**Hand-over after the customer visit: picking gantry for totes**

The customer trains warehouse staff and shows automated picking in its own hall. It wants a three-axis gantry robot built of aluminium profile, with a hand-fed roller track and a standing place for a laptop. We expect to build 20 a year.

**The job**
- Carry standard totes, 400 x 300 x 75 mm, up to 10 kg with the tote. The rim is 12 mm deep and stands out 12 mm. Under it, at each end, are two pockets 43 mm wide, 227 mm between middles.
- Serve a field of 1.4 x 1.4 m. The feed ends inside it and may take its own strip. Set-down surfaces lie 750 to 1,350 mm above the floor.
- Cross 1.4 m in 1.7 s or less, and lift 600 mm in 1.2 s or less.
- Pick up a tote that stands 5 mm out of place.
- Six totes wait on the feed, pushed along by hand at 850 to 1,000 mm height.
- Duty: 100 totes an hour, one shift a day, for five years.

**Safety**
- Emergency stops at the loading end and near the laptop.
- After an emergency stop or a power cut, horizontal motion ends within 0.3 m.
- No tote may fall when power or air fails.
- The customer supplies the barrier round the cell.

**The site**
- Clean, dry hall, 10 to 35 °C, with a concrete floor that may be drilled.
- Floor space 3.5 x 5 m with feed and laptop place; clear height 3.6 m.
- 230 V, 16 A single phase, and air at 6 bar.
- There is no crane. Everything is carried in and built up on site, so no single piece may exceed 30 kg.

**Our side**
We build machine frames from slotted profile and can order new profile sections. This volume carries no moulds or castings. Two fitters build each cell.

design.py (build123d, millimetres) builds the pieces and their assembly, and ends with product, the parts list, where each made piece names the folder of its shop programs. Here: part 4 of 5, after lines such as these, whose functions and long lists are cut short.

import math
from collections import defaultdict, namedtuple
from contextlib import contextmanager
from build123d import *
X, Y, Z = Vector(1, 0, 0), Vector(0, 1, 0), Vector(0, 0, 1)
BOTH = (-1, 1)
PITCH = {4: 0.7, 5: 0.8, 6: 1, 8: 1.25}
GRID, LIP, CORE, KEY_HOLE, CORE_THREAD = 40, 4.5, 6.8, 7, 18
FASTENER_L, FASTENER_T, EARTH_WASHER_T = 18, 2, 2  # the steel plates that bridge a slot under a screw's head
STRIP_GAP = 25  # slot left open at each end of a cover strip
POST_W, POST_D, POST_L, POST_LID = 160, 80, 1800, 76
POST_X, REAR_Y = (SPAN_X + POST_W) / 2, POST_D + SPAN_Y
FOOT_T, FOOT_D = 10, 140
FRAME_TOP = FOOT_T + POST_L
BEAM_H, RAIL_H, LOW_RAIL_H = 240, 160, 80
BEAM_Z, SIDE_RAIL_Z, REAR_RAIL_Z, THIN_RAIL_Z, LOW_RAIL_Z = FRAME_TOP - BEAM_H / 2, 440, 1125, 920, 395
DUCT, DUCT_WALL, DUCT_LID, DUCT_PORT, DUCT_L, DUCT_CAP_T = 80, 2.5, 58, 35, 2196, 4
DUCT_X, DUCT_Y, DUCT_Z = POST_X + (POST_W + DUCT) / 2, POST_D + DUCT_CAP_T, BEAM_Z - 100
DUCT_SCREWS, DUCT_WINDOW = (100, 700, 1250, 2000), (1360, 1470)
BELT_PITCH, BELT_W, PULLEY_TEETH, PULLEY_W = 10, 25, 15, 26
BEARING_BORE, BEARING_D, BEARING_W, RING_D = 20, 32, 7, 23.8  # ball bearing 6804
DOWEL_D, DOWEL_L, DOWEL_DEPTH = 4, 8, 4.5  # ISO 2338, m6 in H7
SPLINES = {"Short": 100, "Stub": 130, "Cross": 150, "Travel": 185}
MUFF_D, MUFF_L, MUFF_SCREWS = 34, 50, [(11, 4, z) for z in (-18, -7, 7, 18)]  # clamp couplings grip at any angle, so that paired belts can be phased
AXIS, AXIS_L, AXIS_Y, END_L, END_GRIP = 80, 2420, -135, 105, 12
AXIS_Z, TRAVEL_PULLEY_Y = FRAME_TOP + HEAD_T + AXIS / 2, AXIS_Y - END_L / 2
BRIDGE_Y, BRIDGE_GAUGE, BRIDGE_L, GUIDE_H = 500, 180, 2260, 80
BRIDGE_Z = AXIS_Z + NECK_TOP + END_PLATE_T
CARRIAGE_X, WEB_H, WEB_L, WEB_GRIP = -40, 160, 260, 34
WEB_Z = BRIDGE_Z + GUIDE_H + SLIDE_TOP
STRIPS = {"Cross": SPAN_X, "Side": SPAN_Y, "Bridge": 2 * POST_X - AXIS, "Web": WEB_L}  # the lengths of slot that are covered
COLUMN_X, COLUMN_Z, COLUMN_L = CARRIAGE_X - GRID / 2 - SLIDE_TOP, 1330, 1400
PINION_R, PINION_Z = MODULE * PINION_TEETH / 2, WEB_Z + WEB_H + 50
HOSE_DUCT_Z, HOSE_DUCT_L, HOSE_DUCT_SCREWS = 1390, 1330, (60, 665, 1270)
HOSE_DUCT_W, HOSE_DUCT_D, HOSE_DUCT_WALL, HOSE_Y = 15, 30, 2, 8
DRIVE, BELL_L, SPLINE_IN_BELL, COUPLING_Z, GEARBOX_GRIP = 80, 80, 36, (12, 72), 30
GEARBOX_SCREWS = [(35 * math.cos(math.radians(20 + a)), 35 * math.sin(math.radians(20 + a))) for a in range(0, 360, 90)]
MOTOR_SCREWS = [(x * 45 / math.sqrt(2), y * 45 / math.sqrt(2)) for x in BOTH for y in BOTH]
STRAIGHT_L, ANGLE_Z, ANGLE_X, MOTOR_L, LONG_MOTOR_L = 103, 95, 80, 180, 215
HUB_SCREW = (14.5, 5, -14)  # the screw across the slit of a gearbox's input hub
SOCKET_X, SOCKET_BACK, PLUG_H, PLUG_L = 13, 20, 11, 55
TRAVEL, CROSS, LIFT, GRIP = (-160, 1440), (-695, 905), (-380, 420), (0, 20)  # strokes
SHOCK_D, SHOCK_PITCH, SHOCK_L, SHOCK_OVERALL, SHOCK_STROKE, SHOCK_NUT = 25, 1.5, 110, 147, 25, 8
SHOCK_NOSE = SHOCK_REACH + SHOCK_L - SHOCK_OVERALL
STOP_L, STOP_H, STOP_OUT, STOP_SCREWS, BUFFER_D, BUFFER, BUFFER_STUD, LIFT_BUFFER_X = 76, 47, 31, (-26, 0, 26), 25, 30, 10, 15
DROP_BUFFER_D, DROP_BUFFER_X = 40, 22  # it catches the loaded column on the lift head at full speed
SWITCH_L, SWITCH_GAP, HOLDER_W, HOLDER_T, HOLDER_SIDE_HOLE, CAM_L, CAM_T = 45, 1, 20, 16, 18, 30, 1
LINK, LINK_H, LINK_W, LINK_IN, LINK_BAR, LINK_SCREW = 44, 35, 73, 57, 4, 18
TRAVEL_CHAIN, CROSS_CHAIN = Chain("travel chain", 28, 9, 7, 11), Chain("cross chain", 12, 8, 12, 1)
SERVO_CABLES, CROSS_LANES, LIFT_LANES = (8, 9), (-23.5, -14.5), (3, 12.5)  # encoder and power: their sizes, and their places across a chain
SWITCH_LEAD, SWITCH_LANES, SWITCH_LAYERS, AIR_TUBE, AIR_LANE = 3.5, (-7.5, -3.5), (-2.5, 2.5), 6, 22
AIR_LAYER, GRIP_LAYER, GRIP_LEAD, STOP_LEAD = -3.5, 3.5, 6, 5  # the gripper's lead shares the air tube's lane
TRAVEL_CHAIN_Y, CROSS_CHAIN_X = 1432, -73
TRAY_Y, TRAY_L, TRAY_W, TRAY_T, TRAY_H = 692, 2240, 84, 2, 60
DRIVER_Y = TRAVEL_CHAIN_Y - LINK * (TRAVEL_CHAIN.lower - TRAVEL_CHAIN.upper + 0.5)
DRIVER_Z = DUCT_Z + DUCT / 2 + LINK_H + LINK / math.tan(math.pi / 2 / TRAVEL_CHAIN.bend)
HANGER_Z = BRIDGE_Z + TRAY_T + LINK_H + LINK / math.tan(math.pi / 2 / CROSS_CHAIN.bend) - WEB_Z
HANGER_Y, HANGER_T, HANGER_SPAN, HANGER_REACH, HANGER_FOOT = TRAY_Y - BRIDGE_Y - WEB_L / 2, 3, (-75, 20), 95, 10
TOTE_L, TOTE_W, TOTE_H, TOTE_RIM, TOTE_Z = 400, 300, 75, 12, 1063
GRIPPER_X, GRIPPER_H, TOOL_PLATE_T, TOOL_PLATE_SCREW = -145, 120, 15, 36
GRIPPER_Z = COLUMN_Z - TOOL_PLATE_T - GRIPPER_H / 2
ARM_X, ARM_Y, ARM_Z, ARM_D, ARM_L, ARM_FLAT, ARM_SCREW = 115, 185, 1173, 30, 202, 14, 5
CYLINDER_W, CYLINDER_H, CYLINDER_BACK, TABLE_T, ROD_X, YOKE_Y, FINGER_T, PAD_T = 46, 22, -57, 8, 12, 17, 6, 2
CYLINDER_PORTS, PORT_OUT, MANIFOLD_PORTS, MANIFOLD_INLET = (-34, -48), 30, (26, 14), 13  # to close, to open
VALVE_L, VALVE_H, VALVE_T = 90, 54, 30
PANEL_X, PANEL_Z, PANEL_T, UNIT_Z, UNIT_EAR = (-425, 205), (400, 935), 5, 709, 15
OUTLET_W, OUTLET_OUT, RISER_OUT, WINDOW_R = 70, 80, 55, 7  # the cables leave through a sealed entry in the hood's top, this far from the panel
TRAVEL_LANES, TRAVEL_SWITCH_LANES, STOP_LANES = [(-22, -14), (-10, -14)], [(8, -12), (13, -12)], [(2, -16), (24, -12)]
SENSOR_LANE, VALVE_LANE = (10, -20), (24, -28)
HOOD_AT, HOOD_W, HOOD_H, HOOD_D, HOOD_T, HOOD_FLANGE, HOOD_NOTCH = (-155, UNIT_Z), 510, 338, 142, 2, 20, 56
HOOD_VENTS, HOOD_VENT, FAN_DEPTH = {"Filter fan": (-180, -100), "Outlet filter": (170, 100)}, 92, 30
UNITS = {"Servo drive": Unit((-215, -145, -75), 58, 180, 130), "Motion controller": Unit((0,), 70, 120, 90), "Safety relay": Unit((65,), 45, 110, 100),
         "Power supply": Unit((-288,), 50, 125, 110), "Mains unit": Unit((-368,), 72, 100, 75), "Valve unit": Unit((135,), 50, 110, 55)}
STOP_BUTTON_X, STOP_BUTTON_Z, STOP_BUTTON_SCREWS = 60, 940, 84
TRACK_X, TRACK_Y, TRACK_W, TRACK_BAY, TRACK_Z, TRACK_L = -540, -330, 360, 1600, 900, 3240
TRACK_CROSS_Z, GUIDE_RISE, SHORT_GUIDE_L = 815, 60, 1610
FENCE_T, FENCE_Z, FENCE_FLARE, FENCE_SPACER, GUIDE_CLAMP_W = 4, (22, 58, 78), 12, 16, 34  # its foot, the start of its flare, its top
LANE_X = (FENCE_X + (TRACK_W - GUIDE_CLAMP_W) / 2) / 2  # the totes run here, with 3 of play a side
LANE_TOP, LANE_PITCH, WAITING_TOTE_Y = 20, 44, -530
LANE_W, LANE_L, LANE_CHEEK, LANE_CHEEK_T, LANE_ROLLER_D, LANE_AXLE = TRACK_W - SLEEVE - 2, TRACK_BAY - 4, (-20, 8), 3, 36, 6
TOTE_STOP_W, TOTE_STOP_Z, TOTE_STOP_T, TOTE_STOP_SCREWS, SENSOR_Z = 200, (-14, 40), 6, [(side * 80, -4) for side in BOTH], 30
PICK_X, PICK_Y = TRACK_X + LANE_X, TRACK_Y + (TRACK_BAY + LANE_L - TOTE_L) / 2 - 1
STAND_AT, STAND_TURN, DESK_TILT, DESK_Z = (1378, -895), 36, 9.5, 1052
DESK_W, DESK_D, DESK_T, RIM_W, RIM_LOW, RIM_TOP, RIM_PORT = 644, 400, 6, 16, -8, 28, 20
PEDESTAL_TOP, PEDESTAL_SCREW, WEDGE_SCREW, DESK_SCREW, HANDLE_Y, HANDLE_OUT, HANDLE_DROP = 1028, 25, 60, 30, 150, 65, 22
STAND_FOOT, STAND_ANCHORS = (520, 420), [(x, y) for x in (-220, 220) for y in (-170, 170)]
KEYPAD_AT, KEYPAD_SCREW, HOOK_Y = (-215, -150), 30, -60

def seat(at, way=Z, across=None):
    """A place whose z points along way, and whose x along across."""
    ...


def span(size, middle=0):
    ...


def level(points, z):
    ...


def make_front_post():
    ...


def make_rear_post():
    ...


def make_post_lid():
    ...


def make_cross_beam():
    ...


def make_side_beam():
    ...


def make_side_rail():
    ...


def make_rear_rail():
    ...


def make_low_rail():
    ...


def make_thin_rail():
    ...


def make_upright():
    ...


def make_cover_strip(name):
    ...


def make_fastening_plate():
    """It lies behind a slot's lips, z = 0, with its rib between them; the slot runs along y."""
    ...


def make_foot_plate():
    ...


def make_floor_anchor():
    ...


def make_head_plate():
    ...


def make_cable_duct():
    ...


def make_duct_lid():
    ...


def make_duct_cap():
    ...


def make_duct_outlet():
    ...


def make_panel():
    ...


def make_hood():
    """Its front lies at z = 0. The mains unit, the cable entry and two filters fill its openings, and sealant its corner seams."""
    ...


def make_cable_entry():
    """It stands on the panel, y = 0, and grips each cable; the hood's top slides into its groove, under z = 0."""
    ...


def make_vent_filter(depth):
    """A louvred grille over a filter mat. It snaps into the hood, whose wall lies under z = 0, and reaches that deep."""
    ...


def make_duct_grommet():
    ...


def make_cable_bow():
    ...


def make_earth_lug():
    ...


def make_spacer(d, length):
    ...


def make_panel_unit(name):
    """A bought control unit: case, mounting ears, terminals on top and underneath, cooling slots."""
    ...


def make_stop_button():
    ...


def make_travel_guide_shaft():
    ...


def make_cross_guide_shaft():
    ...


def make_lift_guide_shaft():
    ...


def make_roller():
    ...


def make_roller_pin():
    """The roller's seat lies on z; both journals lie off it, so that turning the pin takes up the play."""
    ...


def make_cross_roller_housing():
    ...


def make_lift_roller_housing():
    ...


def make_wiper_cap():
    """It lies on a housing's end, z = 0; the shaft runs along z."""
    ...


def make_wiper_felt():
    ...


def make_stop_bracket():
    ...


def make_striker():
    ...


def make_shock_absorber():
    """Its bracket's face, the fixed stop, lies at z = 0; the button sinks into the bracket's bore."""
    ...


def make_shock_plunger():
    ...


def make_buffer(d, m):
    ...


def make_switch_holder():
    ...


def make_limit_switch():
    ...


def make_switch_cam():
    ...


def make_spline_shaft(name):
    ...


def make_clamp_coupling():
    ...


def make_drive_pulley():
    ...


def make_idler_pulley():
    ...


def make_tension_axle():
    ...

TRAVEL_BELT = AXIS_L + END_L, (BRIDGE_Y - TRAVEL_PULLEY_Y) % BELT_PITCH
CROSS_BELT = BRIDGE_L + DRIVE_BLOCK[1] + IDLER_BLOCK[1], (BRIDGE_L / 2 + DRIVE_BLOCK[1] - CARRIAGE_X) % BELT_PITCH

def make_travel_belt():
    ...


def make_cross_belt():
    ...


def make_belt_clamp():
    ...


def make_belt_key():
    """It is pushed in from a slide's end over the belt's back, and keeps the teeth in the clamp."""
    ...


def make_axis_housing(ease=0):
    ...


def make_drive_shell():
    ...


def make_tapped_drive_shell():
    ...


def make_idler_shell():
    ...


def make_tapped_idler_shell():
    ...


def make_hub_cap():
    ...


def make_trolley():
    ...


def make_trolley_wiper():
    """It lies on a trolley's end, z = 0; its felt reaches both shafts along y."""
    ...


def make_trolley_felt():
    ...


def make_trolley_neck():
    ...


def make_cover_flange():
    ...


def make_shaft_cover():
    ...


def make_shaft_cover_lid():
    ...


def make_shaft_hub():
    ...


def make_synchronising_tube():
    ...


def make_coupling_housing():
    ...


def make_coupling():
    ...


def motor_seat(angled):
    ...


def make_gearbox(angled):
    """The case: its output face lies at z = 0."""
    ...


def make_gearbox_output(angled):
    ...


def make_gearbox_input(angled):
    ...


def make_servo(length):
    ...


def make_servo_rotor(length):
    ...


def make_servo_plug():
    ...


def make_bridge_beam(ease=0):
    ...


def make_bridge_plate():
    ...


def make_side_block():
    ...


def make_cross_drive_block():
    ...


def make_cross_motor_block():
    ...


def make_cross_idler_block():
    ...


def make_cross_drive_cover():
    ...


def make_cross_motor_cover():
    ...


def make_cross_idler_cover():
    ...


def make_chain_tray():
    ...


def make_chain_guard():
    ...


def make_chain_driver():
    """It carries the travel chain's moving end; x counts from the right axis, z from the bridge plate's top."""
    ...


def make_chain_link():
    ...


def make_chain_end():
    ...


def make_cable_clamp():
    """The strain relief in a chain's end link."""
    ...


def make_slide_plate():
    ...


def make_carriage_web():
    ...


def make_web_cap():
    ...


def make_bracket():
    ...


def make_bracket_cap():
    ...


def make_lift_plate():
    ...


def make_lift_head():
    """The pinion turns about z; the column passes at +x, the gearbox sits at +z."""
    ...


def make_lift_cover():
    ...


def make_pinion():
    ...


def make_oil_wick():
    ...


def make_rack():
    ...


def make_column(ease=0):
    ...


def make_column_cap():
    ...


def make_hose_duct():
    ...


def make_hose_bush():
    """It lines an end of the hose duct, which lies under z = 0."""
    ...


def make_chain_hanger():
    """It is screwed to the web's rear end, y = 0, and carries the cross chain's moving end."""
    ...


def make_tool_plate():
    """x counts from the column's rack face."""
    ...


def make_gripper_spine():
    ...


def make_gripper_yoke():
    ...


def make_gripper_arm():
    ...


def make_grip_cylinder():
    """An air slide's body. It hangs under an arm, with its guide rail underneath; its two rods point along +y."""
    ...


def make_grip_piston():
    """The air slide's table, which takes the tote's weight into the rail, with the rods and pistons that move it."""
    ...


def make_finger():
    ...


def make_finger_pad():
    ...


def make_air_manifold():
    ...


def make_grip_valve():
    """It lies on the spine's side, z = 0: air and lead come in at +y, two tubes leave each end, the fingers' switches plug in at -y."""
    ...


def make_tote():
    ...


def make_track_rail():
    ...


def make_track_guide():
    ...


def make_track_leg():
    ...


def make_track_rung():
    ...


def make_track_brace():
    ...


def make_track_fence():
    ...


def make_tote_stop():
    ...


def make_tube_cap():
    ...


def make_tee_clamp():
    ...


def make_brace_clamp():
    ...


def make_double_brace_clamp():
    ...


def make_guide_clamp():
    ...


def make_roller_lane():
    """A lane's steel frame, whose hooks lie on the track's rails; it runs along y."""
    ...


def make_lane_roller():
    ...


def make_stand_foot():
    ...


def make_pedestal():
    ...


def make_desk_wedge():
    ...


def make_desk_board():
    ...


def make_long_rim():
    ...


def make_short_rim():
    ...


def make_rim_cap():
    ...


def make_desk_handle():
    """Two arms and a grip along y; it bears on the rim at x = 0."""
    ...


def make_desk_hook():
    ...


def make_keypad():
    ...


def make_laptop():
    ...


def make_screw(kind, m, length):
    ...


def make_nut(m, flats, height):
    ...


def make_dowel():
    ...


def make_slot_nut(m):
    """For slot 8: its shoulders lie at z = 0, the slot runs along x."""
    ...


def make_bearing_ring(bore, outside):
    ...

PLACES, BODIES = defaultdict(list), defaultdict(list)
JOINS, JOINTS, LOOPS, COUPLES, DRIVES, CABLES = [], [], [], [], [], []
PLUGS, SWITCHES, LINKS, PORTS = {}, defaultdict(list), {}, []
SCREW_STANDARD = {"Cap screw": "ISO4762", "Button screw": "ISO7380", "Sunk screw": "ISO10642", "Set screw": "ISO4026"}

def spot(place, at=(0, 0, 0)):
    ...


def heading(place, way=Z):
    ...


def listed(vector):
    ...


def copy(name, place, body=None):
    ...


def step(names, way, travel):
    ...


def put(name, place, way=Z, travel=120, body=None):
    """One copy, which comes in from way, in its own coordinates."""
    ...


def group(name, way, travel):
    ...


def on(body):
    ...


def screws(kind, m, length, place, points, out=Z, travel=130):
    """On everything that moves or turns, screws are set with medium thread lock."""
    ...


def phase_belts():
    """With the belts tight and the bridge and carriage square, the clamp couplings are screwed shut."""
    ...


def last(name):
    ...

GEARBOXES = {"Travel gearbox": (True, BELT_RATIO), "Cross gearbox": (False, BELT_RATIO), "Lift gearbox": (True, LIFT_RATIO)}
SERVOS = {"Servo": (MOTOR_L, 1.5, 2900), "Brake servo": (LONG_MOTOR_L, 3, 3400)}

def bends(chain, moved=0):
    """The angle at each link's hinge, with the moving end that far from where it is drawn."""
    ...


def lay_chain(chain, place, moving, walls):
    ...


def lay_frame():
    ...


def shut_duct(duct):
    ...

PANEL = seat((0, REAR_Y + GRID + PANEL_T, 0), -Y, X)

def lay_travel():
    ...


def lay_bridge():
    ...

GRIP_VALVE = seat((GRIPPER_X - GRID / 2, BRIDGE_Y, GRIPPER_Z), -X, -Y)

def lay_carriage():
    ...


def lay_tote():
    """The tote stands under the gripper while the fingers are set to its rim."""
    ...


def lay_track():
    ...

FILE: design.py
def lay_stand():
    floor = Pos(*STAND_AT) * Rot(0, 0, STAND_TURN)
    desk = floor * Pos(0, 0, DESK_Z) * Rot(DESK_TILT, 0, 0)
    rim = lambda turn, size: desk * Rot(0, 0, turn) * seat((0, -size / 2, 0), X, Y)
    with group("laptop stand", -Y, 300):
        put("Pedestal", floor)
        put("Stand foot", floor, -Z)
        screws("Sunk screw", 8, 20, floor, [(side * PEDESTAL_SCREW, 0, 0) for side in BOTH], -Z)
        put("Desk wedge", floor * seat((0, 0, PEDESTAL_TOP), X, Y), Y)
        screws("Button screw", 5, 12, floor, [(side * WEDGE_SCREW, 0, PEDESTAL_TOP - 4) for side in BOTH], -Z)
        put("Desk board", desk)
        screws("Sunk screw", 5, 16, desk, [(side * DESK_SCREW, 0, DESK_T) for side in BOTH])
        for turn in (90, 270):
            put("Short rim", rim(turn, DESK_W), -X)
        for turn in (0, 180):
            put("Long rim", rim(turn, DESK_D), -X)
            screws("Sunk screw", 5, 25, rim(turn, DESK_D), [(0, RIM_PORT, z) for z in span(DESK_W - RIM_W)], -X)
            JOINS.extend([put("Rim cap", rim(turn, DESK_D) * seat((RIM_W / 2, 0, end * DESK_W / 2), Z * end, X * end)), last("Long rim"), "press"] for end in BOTH)
        put("Desk handle", handle := desk * Pos(DESK_W / 2, 0, 10), X)
        screws("Cap screw", 5, 25, handle, [(10, y, 0) for y in span(2 * HANDLE_Y)], X)
        put("Desk hook", hook := desk * Pos(-DESK_W / 2, HOOK_Y, 10), -X)
        screws("Button screw", 5, 25, hook, [(-10, 0, 0)], -X, 25)
        put("Keypad", keypad := desk * Pos(*KEYPAD_AT), -Z)
        screws("Cap screw", 4, 25, keypad, [(side * KEYPAD_SCREW, 0, -20) for side in BOTH], -Z)
    step([copy("Floor anchor", floor * Pos(at)) for at in level(STAND_ANCHORS, FOOT_T)], Z, 40)
    JOINS.append([put("Laptop", desk * Pos(-48, -22, DESK_T) * Rot(0, 0, 8)), last("Desk board"), "rests"])

def lay_cables():
    def way(body, at, along, side=Y):
        return body, Vector(at), Vector(along).normalized(), side

    def lane(route, across, over=0):
        return [(body, at + side * across + along.cross(side) * over, along) for body, at, along, side in route]

    def run(body, *points):
        return [(body, Vector(at), Vector(along).normalized()) for at, along in points]

    def cable(d, colour, points):
        CABLES.append({"d": d, "finish": f"{colour} plastic", "through": [[body, listed(at), listed(along)] for body, at, along in points]})

    def terminal(name, k=0, x=0, out=40, end=1):
        unit = UNITS[name]
        return spot(PANEL, (unit.places[k] + x, UNIT_Z + end * (unit.h / 2 + 8), -out))

    def from_panel(start, across, over):
        inward = -math.copysign(1, start.X)
        turn = [((start.X + 30 * inward, start.Y, outlet - 36), X * inward)] if abs(start.X) > OUTLET_W else []
        return run("frame", (start, Z), *turn) + lane(riser, across, over)

    def plug(axis, k, body):
        return run(body, (spot(PLUGS[axis][k], (PLUG_L, 0, PLUG_H)), heading(PLUGS[axis][k], -X)))

    def switch(axis, k, body):
        return run(body, (spot(SWITCHES[axis][k], (0, 0, -SWITCH_L)), heading(SWITCHES[axis][k])))

    back, tray_z, chain_z = PANEL.position.Y + RISER_OUT, BRIDGE_Z + 12, WEB_Z + HANGER_Z - LINK_H / 2
    outlet = HOOD_AT[1] + HOOD_H / 2
    riser = [way("frame", (0, back, outlet - 4), Z, X), way("frame", (0, back, REAR_RAIL_Z - 85), Z, X)]
    behind = lambda side: [way("frame", (side * 85, back, REAR_RAIL_Z), X * side, -Z * side), way("frame", (side * (POST_X - 85), back, REAR_RAIL_Z), X * side, -Z * side),
                           way("frame", (side * POST_X, back, REAR_RAIL_Z + 85), Z, X)]
    in_chain = lambda chain, side: [way(body, spot(place, (LINK / 2, 0, 0)), heading(place, X), side) for body, place in LINKS[chain]]
    duct = behind(1) + [way("frame", (DUCT_X, back + 45, DUCT_Z - 60), Z, X), way("frame", (DUCT_X, DUCT_Y + DUCT_L + 2, DUCT_Z), -Y, X),
                        way("frame", (DUCT_X, DUCT_Y + DUCT_WINDOW[1] + 40, DUCT_Z + 10), -Y, X), way("frame", (DUCT_X, DUCT_Y + DUCT_WINDOW[0], DUCT_Z + 56), -Y, X)] + in_chain(TRAVEL_CHAIN, X)
    corner = [way("bridge", (DUCT_X, DRIVER_Y + 40, DRIVER_Z - LINK_H / 2), Y, X), way("bridge", (DUCT_X + 10, TRAY_Y - 60, BRIDGE_Z - 14), (0, 1, 0.5), X)]
    tray = corner + [way("bridge", (POST_X + 75, TRAY_Y, tray_z), -X), way("bridge", (CROSS_CHAIN_X + 80, TRAY_Y, tray_z), -X)] + in_chain(CROSS_CHAIN, Y)

    for k, (d, colour, out) in enumerate(zip(SERVO_CABLES, ("#4f9a2c", "#e0741c"), (100, 60))):  # encoder, then power
        end, x = plug("travel", k, "frame"), -POST_X - 70 + 12 * k
        cable(d, colour, from_panel(terminal("Servo drive", 0, 0, out), *TRAVEL_LANES[k]) + lane(behind(-1), *TRAVEL_LANES[k]) +
              run("frame", ((x - 25, back + 10, FRAME_TOP - 55), Z), ((x - 25, back - 50, FRAME_TOP + 6), -Y), ((x - 25, REAR_Y - 10, FRAME_TOP + 6), -Y), ((x, REAR_Y - 150, FRAME_TOP + 6), -Y), ((x, 400, FRAME_TOP + 6), -Y)) + end)
        across = CROSS_LANES[k]
        cable(d, colour, from_panel(terminal("Servo drive", 1, 0, out), across, 0) + lane(duct + corner[:1], across) + plug("cross", k, "bridge"))
        across, end = LIFT_LANES[k], plug("lift", 1 - k, "carriage")
        top = end[0][1]
        cable(d, colour, from_panel(terminal("Servo drive", 2, 0, out), across, 0) + lane(duct + tray, across) +
              run("carriage", ((CARRIAGE_X - 20, TRAY_Y + across, chain_z), X), ((CARRIAGE_X + 48 + 6 * k, top.Y, PINION_Z), Z), ((CARRIAGE_X - 15, top.Y, top.Z + 8), -X)) + end)

    for k, over in enumerate(SWITCH_LAYERS):  # limit switches
        start = lambda x, across, over: from_panel(terminal("Motion controller", 0, x, 30 + 20 * k), across, over)
        end, x = switch("travel", k, "frame"), POST_X - POST_W / 2 - 10 - 6 * k
        tail, slot_x, slot_z = end[0][1], POST_X - AXIS / 2 + 7, AXIS_Z - GRID / 2
        rear = SWITCHES["travel"][1].position.Y
        near = [(tail.X, tail.Y + 40, FRAME_TOP + 16)] if k else [(tail.X - 8, rear, FRAME_TOP + 16), (tail.X, rear - 70, slot_z), (slot_x, rear - 130, slot_z),
                                                                  (slot_x, tail.Y + 90, slot_z), (tail.X, tail.Y + 25, slot_z)]
        cable(SWITCH_LEAD, "black", start(-28, *TRAVEL_SWITCH_LANES[k]) + lane(behind(1), *TRAVEL_SWITCH_LANES[k]) +
              run("frame", ((POST_X - 30, back + 12, FRAME_TOP - 200), Z), ((x, back + 12, FRAME_TOP - 50), Z), ((x, back - 45, FRAME_TOP + 4), -Y), *[(at, -Y) for at in near]) + end)
        end, y = switch("cross", k, "bridge"), TRAY_Y - 50 - 5 * k
        tail, slot_y, slot_z = end[0][1], BRIDGE_Y + BRIDGE_GAUGE / 2, BRIDGE_Z + 7
        right = SWITCHES["cross"][1].position.X
        near = [] if k else [(right - 20, y, tail.Z), (right - 100, slot_y, tail.Z), (right - 160, slot_y, slot_z), (tail.X + 160, slot_y, slot_z), (tail.X + 100, slot_y, tail.Z)]
        cable(SWITCH_LEAD, "black", start(-20, SWITCH_LANES[0], over) + lane(duct + corner, SWITCH_LANES[0], over) +
              run("bridge", *[(at, -X) for at in [(DUCT_X - 15, y + 20, tray_z - 4), (POST_X + 50, y, tray_z - 6), (POST_X - 90, y, tray_z - 6), *near, tail + Vector(28, 28, 0)]]) + end)
        end = switch("lift", k, "carriage")
        tail, x = end[0][1], CARRIAGE_X + 0.75 * over  # through the slot under the web
        cable(SWITCH_LEAD, "black", start(-12, SWITCH_LANES[1], over) + lane(duct + tray, SWITCH_LANES[1], over) +
              run("carriage", ((x - 12, TRAY_Y - 15, chain_z - 30), -Z), ((x, TRAY_Y - 37, WEB_Z + 25), -Z), ((x, TRAY_Y - 55, WEB_Z + 6), -Y), ((x, tail.Y + 28, WEB_Z + 6), -Y),
                  ((x, tail.Y + 12, WEB_Z - 6), -Z), ((tail.X + 16, tail.Y, tail.Z + 12), -Z)) + end)

    spiral, foot, top, quarters = Vector(COLUMN_X - 82, BRIDGE_Y + 55, 0), WEB_Z + WEB_H + 10, COLUMN_Z + COLUMN_L, 48
    rise, air = (top - 30 - foot) / quarters, terminal("Valve unit")
    supply = run("frame", (air, Z), ((air.X - 8, air.Y, outlet), (-1, 0, 3)), *[((88, back, z), Z) for z in (THIN_RAIL_Z + 40, REAR_RAIL_Z - 70)],
                 ((air.X - 7, back + AIR_LAYER, REAR_RAIL_Z - AIR_LANE), X)) + lane(duct[1:] + tray, AIR_LANE, AIR_LAYER)
    signal = from_panel(terminal("Motion controller", 0, 20, 60), AIR_LANE, GRIP_LAYER) + lane(duct + tray, AIR_LANE, GRIP_LAYER)
    for d, colour, start, wider, side in ((AIR_TUBE, "#2f66c4", supply, 0, 1), (GRIP_LEAD, "grey", signal, 7, -1)):  # two spirals, one inside the other, then down the hose duct
        r, hose = 20 + wider, Vector(COLUMN_X - GUIDE_H - HOSE_DUCT_W / 2, BRIDGE_Y + side * HOSE_Y, 0)
        coil = [("carriage" if k < quarters / 2 else "column", spiral + Vector(r, 0, foot + rise * k).rotate(Axis.Z, -90 * k), Vector(0, -r * math.pi / 2, rise).rotate(Axis.Z, -90 * k).normalized()) for k in range(quarters + 1)]
        cable(d, colour, start +
              run("carriage", ((CARRIAGE_X - 22 + wider, TRAY_Y + 8, chain_z - 28), (0, -1, -1)), ((CARRIAGE_X - 48, TRAY_Y - 28, chain_z - 40 - wider), (-2, -1, 0)),
                  ((CARRIAGE_X - 86, TRAY_Y - 48, chain_z - 28 - wider), (-2, -2, 1)), ((spiral.X + r, TRAY_Y - 85, chain_z + 10), (0, -1, 0.5))) +
              coil +
              run("column", (spiral + Vector(wider, wider - 15, top), Z), (hose + Vector(4, 16 + wider, top + 28 + wider), -Y), (hose + Z * top, -Z), (hose + Z * HOSE_DUCT_Z, -Z), (hose + Z * (GRIPPER_Z + VALVE_H / 2), -Z)))

    placed = lambda *points: run("column", *[(spot(frame, at), heading(frame, along)) for frame, at, along in points])
    for k, (colour, x, y, inlet) in enumerate(zip(("#2f66c4", "grey"), MANIFOLD_PORTS, CYLINDER_PORTS, (MANIFOLD_INLET, -MANIFOLD_INLET))):
        for end in BOTH:  # from the valve over the spine to each manifold
            top = GRIPPER_H / 2 + 7
            cable(AIR_TUBE, colour, placed((GRIP_VALVE, (end * VALVE_L / 2, inlet, VALVE_T / 2), X * end), (GRIP_VALVE, (end * (70 + 14 * k), top - 22, VALVE_T / 2), Y),
                                           (GRIP_VALVE, (end * (100 + 18 * k), top + 10, -12 + 12 * k), (end, 0, k / 2 - 1)), (GRIP_VALVE, (end * (ARM_Y - 22), top, -GRID / 2 - inlet), X * end)))
        for manifold, place, side in PORTS:
            cable(AIR_TUBE, colour, placed((manifold, (side * x, 0, 28), Z), (manifold, (side * (x + 34), y + 22, 62), X * side), (place, (side * 28, y + 4, 122), (side * 0.4, 0, -1)),
                                           (place, (side * 50, y, 14), -Z), (place, (side * PORT_OUT, y, -CYLINDER_H / 2), -X * side)))
    for _, place, _ in PORTS:  # the fingers' switches
        tail, outward = spot(place, (0, CYLINDER_BACK - 6, -5)), heading(place, Y)
        socket = spot(GRIP_VALVE, (0, -VALVE_H / 2, VALVE_T / 2)) + outward * (12 if tail.X > GRIPPER_X else 26)
        under = [((GRIPPER_X - GRID / 2, socket.Y, ARM_Z + 14), -X)] * (tail.X > GRIPPER_X)
        cable(3, "grey", run("column", (tail, -outward), (((tail.X + socket.X) / 2, socket.Y + outward.Y * 25, ARM_Z + 12), (socket.X - tail.X, -outward.Y * 60, 0)), *under, (socket, Z)))

    def to_front_post(side, start, at, z):
        """Along the rear rail, round the rear post's left flank, through the slot under a side beam, and down the front post's rear slot to z."""
        x, slot_z, flank = side * (POST_X + STOP_BUTTON_X), FRAME_TOP - BEAM_H + 4, side * POST_X - 90
        return from_panel(start, *at) + lane(behind(side), *at) + run(
            "frame", ((side * POST_X - 40, back + 12, DUCT_Z - 90), Z), ((flank, back - 30, DUCT_Z - 26), -Y), ((flank, REAR_Y - 10, DUCT_Z - 26), -Y), ((x, REAR_Y - 250, DUCT_Z - 26), -Y),
            ((x, REAR_Y - 330, slot_z), -Y), ((x, POST_D + 40, slot_z), -Y), ((x, POST_D - 4, slot_z - 50), -Z), ((x, POST_D - 4, z), -Z))

    x, y, z = PLACES["Stop button"][0].position
    cable(STOP_LEAD, "grey", to_front_post(1, terminal("Safety relay"), STOP_LANES[1], z + 110) + run("frame", ((x, POST_D + 14, z + 20), -Z), ((x, POST_D - 6, z), -Y), ((x, y, z), -Y)))
    beside, level_z = TRACK_X - (TRACK_W + GUIDE_CLAMP_W) / 2 - 4, TRACK_Z + GUIDE_RISE / 2  # both leads are tied along the track's left side
    over = lambda y: [((40 - POST_X - STOP_BUTTON_X, y, TRACK_Z - 40), X), ((beside - 60, y, TRACK_Z - 10), X)]
    button = spot(PLACES["Stop button"][1], (22, 34, 26))
    cable(STOP_LEAD, "grey", to_front_post(-1, terminal("Safety relay", out=25), STOP_LANES[0], TRACK_Z + 20) +
          run("frame", *over(POST_D + 12), ((beside, 20, level_z), -Y), ((beside, button.Y + 120, level_z), -Y), (button, -Y)))
    tail = spot(*PLACES["Tote sensor"], (0, 0, -SWITCH_L))
    shared = to_front_post(-1, terminal("Motion controller", 0, 10, 30), SENSOR_LANE, TRACK_Z + 30)
    cable(SWITCH_LEAD, "grey", shared[:-8] + [(body, at + Vector(0, -4.5, 4.5), along) for body, at, along in shared[-8:]] +
          run("frame", *over(POST_D + 18), ((beside, POST_D + 80, level_z), Y), ((beside, tail.Y - 10, level_z), Y), ((beside + 35, tail.Y + 22, TRACK_Z), X), ((tail.X - 25, tail.Y + 22, TRACK_Z), X), (tail, -Y)))
    coil = terminal("Valve unit", 0, -14, RISER_OUT + VALVE_LANE[1])
    cable(STOP_LEAD, "grey", from_panel(terminal("Motion controller", 0, 28, 25), *VALVE_LANE)[:-1] + run("frame", ((70, coil.Y, outlet + 45), X), ((coil.X, coil.Y, outlet), -Z), (coil, -Z)))
    fan = spot(*PLACES["Filter fan"], (30, 0, -FAN_DEPTH))
    cable(SWITCH_LEAD, "grey", run("frame", (terminal("Power supply", 0, -14, 70, -1), -Z), (fan, Y)))
    lugs = [(spot(lug, (20, 0, 3)), heading(lug, X)) for lug in PLACES["Earth lug"]]
    cable(3.5, "#9fc42a", run("frame", lugs[0], (terminal("Mains unit", 0, -22, 22, -1), Z)))
    cable(3.5, "#9fc42a", run("frame", lugs[1], ((lugs[1][0] + lugs[2][0]) / 2 + X * 32, -Z), (lugs[2][0], -lugs[2][1])))
    links = [(7, "Mains unit", 0, "Power supply", 0), *[(7, "Mains unit", 0, "Servo drive", k) for k in range(3)], (5, "Power supply", 0, "Motion controller", 0), (5, "Power supply", 0, "Safety relay", 0),
             *[(5, name, 0, "Servo drive", k) for name in ("Motion controller", "Safety relay", "Power supply") for k in range(3)]]
    for n, (d, first, i, second, k) in enumerate(links):
        out, shift = (22 + 9 * (n % 3) if n < 6 else 16 + 7 * (n - 3)), 8 * (n // 3 % 3 - 1)
        a, b = terminal(first, i, shift, out, -1), terminal(second, k, shift, out, -1)
        cable(d, "grey", run("frame", (a, -Z), (((a.X + b.X) / 2, a.Y, min(a.Z, b.Z) - 30 - 2 * n), (b.X - a.X, 0, 0)), (b, Z)))


def show():
    steps, now = [], {"travel": 0, "cross": 0}

    def move(seconds, **joints):
        now.update(joints)
        links = {}
        for chain, axis in ((TRAVEL_CHAIN, "travel"), (CROSS_CHAIN, "cross")):
            drawn, angles = bends(chain), bends(chain, now[axis])
            free = [k for k, angle in enumerate(angles) if angle][2:6:3]
            links |= {f"{chain.name} {k}": angles[k] - drawn[k] for k in range(chain.resting, len(angles) - 1) if k not in free}
        steps.append({"move": now | links, "seconds": seconds, "steady": True})

    def carry(count, cross, travel):
        for _ in range(count):
            move(0.1, cross=now["cross"] + cross * LINK, travel=now["travel"] + travel * LINK)

    fingers = lambda opened: {f"finger {k + 1}": opened for k in range(len(PORTS))}
    down = TRACK_Z + LANE_TOP - TOTE_Z
    carry(4, -2, 2)
    move(0.1, cross=PICK_X - GRIPPER_X, travel=10 * LINK)
    carry(1, 0, 2)
    move(0.1, travel=PICK_Y - BRIDGE_Y)
    move(0.5, lift=down)
    move(0.3, **fingers(GRIP[1]))
    move(0.4, lift=down + 180, tote=180)
    move(0.4, lift=down, tote=0)
    move(0.3, **fingers(0))
    move(0.7, lift=280)
    move(0.1, cross=-8 * LINK, travel=14 * LINK)
    carry(7, 2, 2)
    carry(4, 2, 0)
    carry(7, -2, -2)
    carry(7, 0, -2)
    move(0.5, lift=0)
    return steps


def ordered(steps):
    """The steps, with each profile's slot nuts in them, the farthest first."""
    out = []
    for entry in steps:
        out += sorted(entry, key=lambda nut: -nut["travel"]) if isinstance(entry, list) else [{**entry, "steps": ordered(entry["steps"])} if "group" in entry else entry]
    return out


def copies(name, piece):
    return [place * piece for place in PLACES[name]]


def lay_out():
    lay_frame()
    lay_travel()
    with on("bridge"):
        lay_bridge()
        with on("carriage"):
            lay_carriage()
        lay_chain(CROSS_CHAIN, seat((CROSS_CHAIN_X, TRAY_Y, BRIDGE_Z + TRAY_T + LINK_H / 2), Z, -X), "carriage", (TRAY_T, HANGER_T))
    lay_chain(TRAVEL_CHAIN, seat((DUCT_X, TRAVEL_CHAIN_Y, DUCT_Z + (DUCT + LINK_H) / 2), Z, -Y), "bridge", (DUCT_WALL, None))
    shut_duct(*PLACES["Cable duct"])
    phase_belts()
    with on("column"):
        lay_tote()
    lay_track()
    lay_stand()
    lay_cables()


# ---------------------------------------------------------------- parts list

PROFILE, PLATE, SHEET, STEEL = "aluminium 6063-T6", "aluminium 6061-T6", "aluminium 5052-H32", "mild steel S235"
MADE = {
    (PROFILE, "aluminium"): ["Front post", "Rear post", "Post lid", "Cross beam", "Side beam", "Side rail", "Rear rail", "Low rail", "Thin rail", "Upright", "Cable duct", "Duct lid", "Axis housing",
                             "Shaft cover", "Shaft cover lid", "Bridge beam", "Carriage web", "Column", "Gripper spine", "Gripper yoke", "Track rail", "Track guide", "Track leg", "Track rung",
                             "Track brace", "Track fence", "Chain tray", "Long rim", "Short rim"],
    (PROFILE, "grey anodised aluminium"): ["Hose duct"],
    (PLATE, "aluminium"): ["Head plate", "Drive shell", "Tapped drive shell", "Idler shell", "Tapped idler shell", "Trolley", "Trolley neck", "Cover flange", "Coupling housing", "Bridge plate",
                           "Side block", "Cross drive block", "Cross motor block", "Cross idler block", "Cross drive cover", "Cross motor cover", "Cross idler cover", "Slide plate",
                           "Cross roller housing", "Lift roller housing", "Bracket", "Lift plate", "Lift head", "Lift cover", "Stop bracket", "Striker", "Switch holder", "Chain driver",
                           "Tool plate", "Gripper arm", "Finger", "Desk wedge", "Column cap"],
    ("aluminium 7075-T6", "aluminium"): ["Drive pulley", "Idler pulley", "Belt clamp"],
    (SHEET, "aluminium"): ["Chain guard", "Desk board", "Hood", "Tote stop", "Belt key"],
    (STEEL, "zinc steel"): ["Foot plate", "Panel", "Chain hanger", "Switch cam"],
    (STEEL, "grey paint"): ["Stand foot", "Shaft hub", "Synchronising tube"],
    ("alloy steel 42CrMo4", "blackened steel"): ["Roller pin", "Tension axle", "Pinion", "Rack"],
    ("hardened shaft steel", "steel"): ["Travel guide shaft", "Cross guide shaft", "Lift guide shaft"],
    ("acetal (POM)", "black plastic"): ["Duct cap", "Duct outlet"],
    ("PA12", "light grey plastic"): ["Wiper cap", "Trolley wiper"],
    ("felt", "white felt"): ["Wiper felt", "Trolley felt"],
    ("rubber NBR", "black rubber"): ["Finger pad"],
}


def bought(name, material, finish, grams, threads=(), **words):
    return {"bought": name, "material": material, "finish": finish, "grams": grams, **({"threads": list(threads)} if threads else {}), **words}


def thread(m, at, way, length, male=False, pitch=None):
    return {"male": male, "d": m, "pitch": pitch or PITCH[m], "from": listed(at), "to": listed(Vector(at) + way * length)}


def parts_list():
    pieces = {name: {"folder": name.lower().replace(" ", "_"), "material": material, "finish": finish} for (material, finish), names in MADE.items() for name in names}
    for name in ("Axis housing", "Bridge beam", "Column"):
        pieces[name]["set"] = True
    for name in PLACES:
        kind, _, size = name.rpartition(" ")
        if kind in SCREW_STANDARD:
            pieces[name] = {"bought": f"{SCREW_STANDARD[kind]} {size}"}
    for m in (5, 8):
        pieces[f"Slot nut M{m}"] = bought(f"T-slot nut for profile, slot 8, M{m}, drop-in with ball, steel", "mild steel", "zinc steel", 13, [thread(m, (0, 0, 1.2), -Z, 7.6)])
    for name, (angled, ratio) in GEARBOXES.items():
        sold, motor = f"{'right-angle ' * angled}planetary gearbox, size 80, {ratio}:1, 60 N m", motor_seat(angled)
        tapped = [thread(6, at, Z, 12) for at in level(GEARBOX_SCREWS, 0)] + [thread(5, spot(motor, at), heading(motor, -Z), 13) for at in level(MOTOR_SCREWS, 0)]
        pieces[name] = bought(sold, "steel", "#a9adb2 paint", 3500 if angled else 1500, tapped)
        pieces[name + " output"] = bought(sold, "steel", "steel", 450)
        pieces[name + " input"] = bought(sold, "steel", "steel", 280, [thread(5, Vector(HUB_SCREW) - Y * 6, -Y, 13)])
    for name, (length, brake, grams) in SERVOS.items():
        sold = f"AC servo motor 230 V 750 W, 2.4 N m, 3000 rpm, flange 80, absolute encoder, spring brake 24 V {brake} N m"
        pieces[name] = bought(sold, "aluminium", "#b9bdc2 paint", grams, [thread(17, (side * SOCKET_X, DRIVE / 2, length - SOCKET_BACK), Y, 7, True, 1) for side in BOTH])
        pieces[name + " rotor"] = bought(sold, "steel", "steel", 900)
    for name, length in SPLINES.items():
        pieces[f"{name} spline shaft"] = bought(f"spline shaft ISO 14, 6 x 11 x 14, {length} long", "steel C45", "steel", round(0.95 * length))
    for name, (centres, _) in (("Travel belt", TRAVEL_BELT), ("Cross belt", CROSS_BELT)):
        length = 2 * centres + PULLEY_TEETH * BELT_PITCH
        pieces[name] = bought(f"timing belt AT10, 25 wide, polyurethane with steel cords, {length} long", "TPU", "black rubber", round(0.15 * length))
    for name, length in STRIPS.items():
        pieces[f"{name} cover strip"] = bought(f"slot cover strip for slot 8, {length - 2 * STRIP_GAP} long", "PP", "#c9cacb plastic", round(length / 60), flexible=True)
    chain = "energy chain, pitch 44, 57 x 27 inside, with end links and strain relief"
    cylinder = "air slide table, twin cylinder 12 x 20, double-acting, 102 N in and 136 N out at 6 bar, ball guide for 500 N and 10 N m at rest, end lock, reed switch"
    shock, lane = "industrial shock absorber M25 x 1.5, stroke 25, 136 J", "roller lane 320 x 1600, steel frame, plastic rollers"
    lane_ends = [thread(5, (LANE_X + x, end * LANE_L / 2, z), -Y * end, 6) for x, z in TOTE_STOP_SCREWS for end in BOTH]
    return pieces | {
        "Nut": {"bought": "ISO4032 M5"},
        "Bearing inner ring": {"bought": "BEARING 6804"},
        "Bearing outer ring": {"bought": "BEARING 6804"},
        "Guide roller": bought("grooved track roller SG25, 8 x 30 x 14, sealed ball bearing, for 10 mm shaft", "bearing steel 100Cr6", "steel", 52),
        "Coupling": bought("backlash-free jaw coupling 40 x 60, 21 N m, bores 20 keyed and spline 11 x 14", "aluminium", "aluminium", 160, [thread(5, (20, 0, 24), -X, 13), thread(5, (20, 0, 57), -X, 7)]),
        "Servo plug": bought("angled circular connector M17, keyed", "zinc", "nickel", 60, [thread(17, (0, 0, 0), Z, 7, pitch=1)]),
        "Limit switch": bought("inductive proximity switch M8, 24 V, normally closed, 2 mm range on steel", "stainless steel", "nickel", 18, [thread(8, (0, 0, 0), -Z, SWITCH_L, True, 1)]),
        "Buffer": bought("stop buffer 25 x 30, 70 Shore A, M6 stud", "steel and rubber", "black rubber", 26, [thread(6, (0, 0, 0), -Z, BUFFER_STUD, True)]),
        "Drop buffer": bought("stop buffer 40 x 30, 70 Shore A, M8 stud", "steel and rubber", "black rubber", 66, [thread(8, (0, 0, 0), -Z, BUFFER_STUD, True)]),
        "Lock nut": bought("thin nut M8 x 1, ISO 8675", "brass", "nickel", 3, [thread(8, (0, 0, 0), Z, 4, pitch=1)]),
        "Shock absorber": bought(shock, "steel", "blackened steel", 290, [thread(SHOCK_D, (0, 0, SHOCK_NOSE), -Z, SHOCK_L, True, SHOCK_PITCH)]),
        "Shock plunger": bought(shock, "steel", "steel", 40),
        "Shock nut": bought("thin nut M25 x 1.5, 30 across flats", "steel", "blackened steel", 18, [thread(SHOCK_D, (0, 0, 0), Z, SHOCK_NUT, pitch=SHOCK_PITCH)]),
        "Dowel": {"bought": f"ISO2338 {DOWEL_D}x{DOWEL_L}"},
        "Clamp coupling": bought("rigid slit clamp coupling 34 x 50, bore 14, 50 N m", "steel", "blackened steel", 250, [thread(5, Vector(at) - Y * 5, -Y, 11) for at in MUFF_SCREWS]),
        "Fastening plate": bought("plate of a standard profile fastener, slot 8", "steel", "zinc steel", 7),
        "Earth washer": bought("earthing washer 20 x 5.3 x 2, with teeth that cut through anodising", "steel", "zinc steel", 5),
        "Fence spacer": bought(f"spacer 12 x 5.3 x {FENCE_SPACER}", "aluminium", "aluminium", 4),
        "Oil wick": bought("oiled felt wick 6 x 18", "felt", "grey felt", 0.2),
        "Cable entry": bought("split cable entry with sealing grommets and strain relief, IP54", "TPE", "black plastic", 90),
        "Filter fan": bought("filter fan 24 V 4 W, 50 m3/h, IP54, for a cut-out 92 x 92", "ABS V0", "light grey plastic", 260),
        "Outlet filter": bought("louvred outlet grille with mat, IP54, for a cut-out 92 x 92", "ABS V0", "light grey plastic", 90),
        "Grip valve": bought("5/2 double solenoid valve 24 V with pilot check valves and four sensor inputs", "aluminium", "aluminium", 260),
        "Tote sensor": bought("diffuse photoelectric sensor M8, 24 V, 20 mm range", "stainless steel", "nickel", 18, [thread(8, (0, 0, 0), -Z, SWITCH_L, True, 1)]),
        "Duct grommet": bought("edge grommet for a window 58 x 110", "rubber", "black rubber", 4),
        "Hose bush": bought("push-in cable bush for a tube 30 x 15 x 2", "LDPE", "grey plastic", 1),
        "Cable bow": bought("cable routing ring 85 x 85", "PA6", "grey plastic", 13),
        "Earth lug": bought("earth ring terminal M5, toothed, 2.5 mm2", "copper", "nickel", 2),
        "Chain link": bought(chain, "PA6", "#2b2b2d plastic", 30),
        "Chain end": bought(chain, "PA6", "#2b2b2d plastic", 26),
        "Cable clamp": bought(chain, "PA6", "#2b2b2d plastic", 6),
        "Grip cylinder": bought(cylinder, "aluminium", "aluminium", 220),
        "Grip piston": bought(cylinder, "stainless steel", "aluminium", 170, [thread(4, (side * ROD_X, YOKE_Y, -CYLINDER_H / 2), -Y, 7) for side in BOTH]),
        "Air manifold": bought("push-in air manifold, two channels of three ports for 6 mm tube", "PBT-GF30", "dark grey plastic", 30),
        "Hub cap": bought("push-in cap 50, for a 28 bore", "TPE", "grey plastic", 6),
        "Web cap": bought("profile end cap 160 x 40", "PA6", "#77797b plastic", 28),
        "Rim cap": bought("profile end cap 36 x 16", "PA6", "#77797b plastic", 2),
        "Bracket cap": bought("bracket cap 80 x 80", "PA6", "#77797b plastic", 24),
        "Floor anchor": bought("floor anchor M10 with nut", "steel", "zinc steel", 25),
        "Stop button": bought("emergency stop station 68 x 68, 40 mm head, 2 NC, with wall lugs", "PC", "yellow plastic", 190),
        "Servo drive": bought("servo drive 230 V 750 W, safe torque off, brake output and braking resistor", "PC-ABS V0", "dark grey plastic", 1400),
        "Motion controller": bought("motion controller 24 V 12 W, real-time bus, wireless link to the laptop, 16 inputs, 8 outputs", "PC-ABS V0", "light grey plastic", 450),
        "Safety relay": bought("two-channel safety relay 24 V with instant and 0.5 s delayed contacts", "PC-ABS V0", "yellow plastic", 320),
        "Power supply": bought("power supply 230 V to 24 V 5 A, enclosed", "aluminium", "aluminium", 600),
        "Mains unit": bought("mains inlet 230 V 16 A with isolator switch, breaker, filter and earth terminal", "PC-ABS V0", "light grey plastic", 550),
        "Valve unit": bought("3/2 solenoid supply valve 24 V with filter regulator, 6 bar", "aluminium", "aluminium", 400),
        "Tee clamp": bought("tube clip, tee, for 30 mm tube", "aluminium A380", "zinc", 50),
        "Brace clamp": bought("tube clip with one hinged socket, for 30 mm tube", "aluminium A380", "zinc", 130),
        "Double brace clamp": bought("tube clip with two hinged sockets, for 30 mm tube", "aluminium A380", "zinc", 240),
        "Guide clamp": bought("tube clip, parallel, for two 30 mm tubes", "aluminium A380", "zinc", 110, [thread(5, (0, GUIDE_CLAMP_W / 2, GUIDE_RISE / 2), -Y, GUIDE_CLAMP_W)]),
        "Tube cap": bought("ribbed plug for tube 30 x 2", "LDPE", "#77797b plastic", 3),
        "Roller lane": bought(lane, "steel", "zinc steel", 3200, lane_ends),
        "Lane roller": bought(lane, "PP", "white plastic", 130),
        "Tote": bought("Euro tote 400 x 300 x 75", "PP", "#c4161c plastic", 650, prop=True),
        "Pedestal": bought("telescopic desk column", "steel", "#8d9093 paint", 6500, [thread(8, (side * PEDESTAL_SCREW, 0, FOOT_T), Z, 14) for side in BOTH]),
        "Desk handle": bought("bar handle 300", "PA6", "black plastic", 260),
        "Desk hook": bought("cable hook", "PA6", "#9cc3cc plastic", 28),
        "Keypad": bought("height release box for desk column", "ABS", "dark grey plastic", 120),
        "Laptop": bought("laptop, 14 inch", "PC-ABS", "#26272a plastic", 1900, prop=True),
    }


if __name__ == "__main__":
    lay_out()
    assembly = Compound(children=[
        *copies("Front post", make_front_post()),  # Front post
        *copies("Foot plate", make_foot_plate()),  # Foot plate
        *copies("Post lid", make_post_lid()),  # Post lid
        *copies("Floor anchor", make_floor_anchor()),  # Floor anchor
        *copies("Stop button", make_stop_button()),  # Stop button
        *copies("Rear post", make_rear_post()),  # Rear post
        *copies("Cable bow", make_cable_bow()),  # Cable bow
        *copies("Low rail", make_low_rail()),  # Low rail
        *copies("Fastening plate", make_fastening_plate()),  # Fastening plate
        *copies("Cross cover strip", make_cover_strip("Cross")),  # Cross cover strip
        *copies("Upright", make_upright()),  # Upright
        *copies("Thin rail", make_thin_rail()),  # Thin rail
        *copies("Rear rail", make_rear_rail()),  # Rear rail
        *copies("Cross beam", make_cross_beam()),  # Cross beam
        *copies("Side rail", make_side_rail()),  # Side rail
        *copies("Side cover strip", make_cover_strip("Side")),  # Side cover strip
        *copies("Side beam", make_side_beam()),  # Side beam
        *copies("Head plate", make_head_plate()),  # Head plate
        *copies("Cable duct", make_cable_duct()),  # Cable duct
        *copies("Duct grommet", make_duct_grommet()),  # Duct grommet
        *copies("Panel", make_panel()),  # Panel
        *copies("Earth lug", make_earth_lug()),  # Earth lug
        *copies("Earth washer", make_spacer(20, EARTH_WASHER_T)),  # Earth washer
        *copies("Servo drive", make_panel_unit("Servo drive")),  # Servo drive
        *copies("Motion controller", make_panel_unit("Motion controller")),  # Motion controller
        *copies("Safety relay", make_panel_unit("Safety relay")),  # Safety relay
        *copies("Power supply", make_panel_unit("Power supply")),  # Power supply
        *copies("Mains unit", make_panel_unit("Mains unit")),  # Mains unit
        *copies("Valve unit", make_panel_unit("Valve unit")),  # Valve unit
        *copies("Hood", make_hood()),  # Hood
        *copies("Cable entry", make_cable_entry()),  # Cable entry
        *copies("Filter fan", make_vent_filter(FAN_DEPTH)),  # Filter fan
        *copies("Outlet filter", make_vent_filter(8)),  # Outlet filter
        *copies("Axis housing", make_axis_housing()),  # Axis housing
        *copies("Travel guide shaft", make_travel_guide_shaft()),  # Travel guide shaft
        *copies("Trolley", make_trolley()),  # Trolley
        *copies("Guide roller", make_roller()),  # Guide roller
        *copies("Roller pin", make_roller_pin()),  # Roller pin
        *copies("Trolley felt", make_trolley_felt()),  # Trolley felt
        *copies("Trolley wiper", make_trolley_wiper()),  # Trolley wiper
        *copies("Trolley neck", make_trolley_neck()),  # Trolley neck
        *copies("Belt clamp", make_belt_clamp()),  # Belt clamp
        *copies("Bridge plate", make_bridge_plate()),  # Bridge plate
        *copies("Striker", make_striker()),  # Striker
        *copies("Tapped idler shell", make_tapped_idler_shell()),  # Tapped idler shell
        *copies("Dowel", make_dowel()),  # Dowel
        *copies("Tension axle", make_tension_axle()),  # Tension axle
        *copies("Idler pulley", make_idler_pulley()),  # Idler pulley
        *copies("Bearing inner ring", make_bearing_ring(BEARING_BORE, RING_D)),  # Bearing inner ring
        *copies("Bearing outer ring", make_bearing_ring(RING_D + 0.1, BEARING_D)),  # Bearing outer ring
        *copies("Idler shell", make_idler_shell()),  # Idler shell
        *copies("Drive shell", make_drive_shell()),  # Drive shell
        *copies("Drive pulley", make_drive_pulley()),  # Drive pulley
        *copies("Travel belt", make_travel_belt()),  # Travel belt
        *copies("Travel gearbox", make_gearbox(angled=True)),  # Travel gearbox
        *copies("Travel gearbox output", make_gearbox_output(angled=True)),  # Travel gearbox output
        *copies("Travel gearbox input", make_gearbox_input(angled=True)),  # Travel gearbox input
        *copies("Coupling", make_coupling()),  # Coupling
        *copies("Travel spline shaft", make_spline_shaft("Travel")),  # Travel spline shaft
        *copies("Coupling housing", make_coupling_housing()),  # Coupling housing
        *copies("Brake servo", make_servo(LONG_MOTOR_L)),  # Brake servo
        *copies("Brake servo rotor", make_servo_rotor(LONG_MOTOR_L)),  # Brake servo rotor
        *copies("Servo plug", make_servo_plug()),  # Servo plug
        *copies("Cover flange", make_cover_flange()),  # Cover flange
        *copies("Synchronising tube", make_synchronising_tube()),  # Synchronising tube
        *copies("Shaft hub", make_shaft_hub()),  # Shaft hub
        *copies("Clamp coupling", make_clamp_coupling()),  # Clamp coupling
        *copies("Stub spline shaft", make_spline_shaft("Stub")),  # Stub spline shaft
        *copies("Short spline shaft", make_spline_shaft("Short")),  # Short spline shaft
        *copies("Shaft cover", make_shaft_cover()),  # Shaft cover
        *copies("Shaft cover lid", make_shaft_cover_lid()),  # Shaft cover lid
        *copies("Switch cam", make_switch_cam()),  # Switch cam
        *copies("Tapped drive shell", make_tapped_drive_shell()),  # Tapped drive shell
        *copies("Hub cap", make_hub_cap()),  # Hub cap
        *copies("Switch holder", make_switch_holder()),  # Switch holder
        *copies("Limit switch", make_limit_switch()),  # Limit switch
        *copies("Lock nut", make_nut(8, 13, 4)),  # Lock nut
        *copies("Stop bracket", make_stop_bracket()),  # Stop bracket
        *copies("Shock absorber", make_shock_absorber()),  # Shock absorber
        *copies("Shock plunger", make_shock_plunger()),  # Shock plunger
        *copies("Shock nut", make_nut(SHOCK_D, 30, SHOCK_NUT)),  # Shock nut
        *copies("Buffer", make_buffer(BUFFER_D, 6)),  # Buffer
        *copies("Drop buffer", make_buffer(DROP_BUFFER_D, 8)),  # Drop buffer
        *copies("Chain driver", make_chain_driver()),  # Chain driver
        *copies("Bridge beam", make_bridge_beam()),  # Bridge beam
        *copies("Cross guide shaft", make_cross_guide_shaft()),  # Cross guide shaft
        *copies("Slide plate", make_slide_plate()),  # Slide plate
        *copies("Cross roller housing", make_cross_roller_housing()),  # Cross roller housing
        *copies("Wiper felt", make_wiper_felt()),  # Wiper felt
        *copies("Wiper cap", make_wiper_cap()),  # Wiper cap
        *copies("Cross idler block", make_cross_idler_block()),  # Cross idler block

        *copies("Cross motor block", make_cross_motor_block()),  # Cross motor block
        *copies("Cross belt", make_cross_belt()),  # Cross belt
        *copies("Belt key", make_belt_key()),  # Belt key
        *copies("Cross idler cover", make_cross_idler_cover()),  # Cross idler cover
        *copies("Cross motor cover", make_cross_motor_cover()),  # Cross motor cover
        *copies("Cross gearbox", make_gearbox(angled=False)),  # Cross gearbox
        *copies("Cross gearbox output", make_gearbox_output(angled=False)),  # Cross gearbox output
        *copies("Cross gearbox input", make_gearbox_input(angled=False)),  # Cross gearbox input
        *copies("Cross spline shaft", make_spline_shaft("Cross")),  # Cross spline shaft
        *copies("Servo", make_servo(MOTOR_L)),  # Servo
        *copies("Servo rotor", make_servo_rotor(MOTOR_L)),  # Servo rotor
        *copies("Side block", make_side_block()),  # Side block
        *copies("Bridge cover strip", make_cover_strip("Bridge")),  # Bridge cover strip
        *copies("Cross drive block", make_cross_drive_block()),  # Cross drive block
        *copies("Cross drive cover", make_cross_drive_cover()),  # Cross drive cover
        *copies("Chain tray", make_chain_tray()),  # Chain tray
        *copies("Chain guard", make_chain_guard()),  # Chain guard
        *copies("Nut", make_nut(5, 8, 4.7)),  # Nut
        *copies("Carriage web", make_carriage_web()),  # Carriage web
        *copies("Bracket", make_bracket()),  # Bracket
        *copies("Bracket cap", make_bracket_cap()),  # Bracket cap
        *copies("Lift plate", make_lift_plate()),  # Lift plate
        *copies("Lift roller housing", make_lift_roller_housing()),  # Lift roller housing
        *copies("Web cap", make_web_cap()),  # Web cap
        *copies("Web cover strip", make_cover_strip("Web")),  # Web cover strip
        *copies("Chain hanger", make_chain_hanger()),  # Chain hanger
        *copies("Column", make_column()),  # Column
        *copies("Lift guide shaft", make_lift_guide_shaft()),  # Lift guide shaft
        *copies("Rack", make_rack()),  # Rack
        *copies("Hose duct", make_hose_duct()),  # Hose duct
        *copies("Hose bush", make_hose_bush()),  # Hose bush
        *copies("Column cap", make_column_cap()),  # Column cap
        *copies("Tool plate", make_tool_plate()),  # Tool plate
        *copies("Gripper spine", make_gripper_spine()),  # Gripper spine
        *copies("Grip valve", make_grip_valve()),  # Grip valve
        *copies("Gripper yoke", make_gripper_yoke()),  # Gripper yoke
        *copies("Air manifold", make_air_manifold()),  # Air manifold
        *copies("Gripper arm", make_gripper_arm()),  # Gripper arm
        *copies("Grip cylinder", make_grip_cylinder()),  # Grip cylinder
        *copies("Grip piston", make_grip_piston()),  # Grip piston
        *copies("Lift gearbox", make_gearbox(angled=True)),  # Lift gearbox
        *copies("Lift gearbox output", make_gearbox_output(angled=True)),  # Lift gearbox output
        *copies("Lift gearbox input", make_gearbox_input(angled=True)),  # Lift gearbox input
        *copies("Lift head", make_lift_head()),  # Lift head
        *copies("Pinion", make_pinion()),  # Pinion
        *copies("Lift cover", make_lift_cover()),  # Lift cover
        *copies("Oil wick", make_oil_wick()),  # Oil wick
        *copies("Chain end", make_chain_end()),  # Chain end
        *copies("Cable clamp", make_cable_clamp()),  # Cable clamp
        *copies("Chain link", make_chain_link()),  # Chain link
        *copies("Duct lid", make_duct_lid()),  # Duct lid
        *copies("Duct cap", make_duct_cap()),  # Duct cap
        *copies("Duct outlet", make_duct_outlet()),  # Duct outlet
        *copies("Tote", make_tote()),  # Tote
        *copies("Finger", make_finger()),  # Finger
        *copies("Finger pad", make_finger_pad()),  # Finger pad
        *copies("Double brace clamp", make_double_brace_clamp()),  # Double brace clamp
        *copies("Track brace", make_track_brace()),  # Track brace
        *copies("Brace clamp", make_brace_clamp()),  # Brace clamp
        *copies("Track leg", make_track_leg()),  # Track leg
        *copies("Tee clamp", make_tee_clamp()),  # Tee clamp
        *copies("Guide clamp", make_guide_clamp()),  # Guide clamp
        *copies("Track rail", make_track_rail()),  # Track rail
        *copies("Tube cap", make_tube_cap()),  # Tube cap
        *copies("Track rung", make_track_rung()),  # Track rung
        *copies("Roller lane", make_roller_lane()),  # Roller lane
        *copies("Lane roller", make_lane_roller()),  # Lane roller
        *copies("Tote stop", make_tote_stop()),  # Tote stop
        *copies("Tote sensor", make_limit_switch()),  # Tote sensor
        *copies("Fence spacer", make_spacer(12, FENCE_SPACER)),  # Fence spacer
        *copies("Track guide", make_track_guide()),  # Track guide
        *copies("Track fence", make_track_fence()),  # Track fence
        *copies("Pedestal", make_pedestal()),  # Pedestal
        *copies("Stand foot", make_stand_foot()),  # Stand foot
        *copies("Desk wedge", make_desk_wedge()),  # Desk wedge
        *copies("Desk board", make_desk_board()),  # Desk board
        *copies("Short rim", make_short_rim()),  # Short rim
        *copies("Long rim", make_long_rim()),  # Long rim
        *copies("Rim cap", make_rim_cap()),  # Rim cap
        *copies("Desk handle", make_desk_handle()),  # Desk handle
        *copies("Desk hook", make_desk_hook()),  # Desk hook
        *copies("Keypad", make_keypad()),  # Keypad
        *copies("Laptop", make_laptop()),  # Laptop
        *copies("Button screw M4x10", make_screw("Button screw", 4, 10)),  # Button screw M4x10
        *copies("Button screw M4x12", make_screw("Button screw", 4, 12)),  # Button screw M4x12
        *copies("Button screw M5x10", make_screw("Button screw", 5, 10)),  # Button screw M5x10
        *copies("Button screw M5x12", make_screw("Button screw", 5, 12)),  # Button screw M5x12
        *copies("Button screw M5x16", make_screw("Button screw", 5, 16)),  # Button screw M5x16
        *copies("Button screw M5x25", make_screw("Button screw", 5, 25)),  # Button screw M5x25
        *copies("Button screw M5x8", make_screw("Button screw", 5, 8)),  # Button screw M5x8
        *copies("Button screw M8x16", make_screw("Button screw", 8, 16)),  # Button screw M8x16
        *copies("Button screw M8x20", make_screw("Button screw", 8, 20)),  # Button screw M8x20
        *copies("Cap screw M4x12", make_screw("Cap screw", 4, 12)),  # Cap screw M4x12
        *copies("Cap screw M4x25", make_screw("Cap screw", 4, 25)),  # Cap screw M4x25
        *copies("Cap screw M5x16", make_screw("Cap screw", 5, 16)),  # Cap screw M5x16
        *copies("Cap screw M5x20", make_screw("Cap screw", 5, 20)),  # Cap screw M5x20
        *copies("Cap screw M5x25", make_screw("Cap screw", 5, 25)),  # Cap screw M5x25
        *copies("Cap screw M5x30", make_screw("Cap screw", 5, 30)),  # Cap screw M5x30
        *copies("Cap screw M5x50", make_screw("Cap screw", 5, 50)),  # Cap screw M5x50
        *copies("Cap screw M5x70", make_screw("Cap screw", 5, 70)),  # Cap screw M5x70
        *copies("Cap screw M6x20", make_screw("Cap screw", 6, 20)),  # Cap screw M6x20
        *copies("Cap screw M6x40", make_screw("Cap screw", 6, 40)),  # Cap screw M6x40
        *copies("Cap screw M6x45", make_screw("Cap screw", 6, 45)),  # Cap screw M6x45
        *copies("Cap screw M8x20", make_screw("Cap screw", 8, 20)),  # Cap screw M8x20
        *copies("Cap screw M8x30", make_screw("Cap screw", 8, 30)),  # Cap screw M8x30
        *copies("Cap screw M8x35", make_screw("Cap screw", 8, 35)),  # Cap screw M8x35
        *copies("Set screw M4x5", make_screw("Set screw", 4, 5)),  # Set screw M4x5
        *copies("Set screw M5x8", make_screw("Set screw", 5, 8)),  # Set screw M5x8
        *copies("Slot nut M5", make_slot_nut(5)),  # Slot nut M5
        *copies("Slot nut M8", make_slot_nut(8)),  # Slot nut M8
        *copies("Sunk screw M4x12", make_screw("Sunk screw", 4, 12)),  # Sunk screw M4x12
        *copies("Sunk screw M5x12", make_screw("Sunk screw", 5, 12)),  # Sunk screw M5x12
        *copies("Sunk screw M5x16", make_screw("Sunk screw", 5, 16)),  # Sunk screw M5x16
        *copies("Sunk screw M5x25", make_screw("Sunk screw", 5, 25)),  # Sunk screw M5x25
        *copies("Sunk screw M5x30", make_screw("Sunk screw", 5, 30)),  # Sunk screw M5x30
        *copies("Sunk screw M5x50", make_screw("Sunk screw", 5, 50)),  # Sunk screw M5x50
        *copies("Sunk screw M8x20", make_screw("Sunk screw", 8, 20)),  # Sunk screw M8x20
        *copies("Sunk screw M8x25", make_screw("Sunk screw", 8, 25)),  # Sunk screw M8x25
    ])
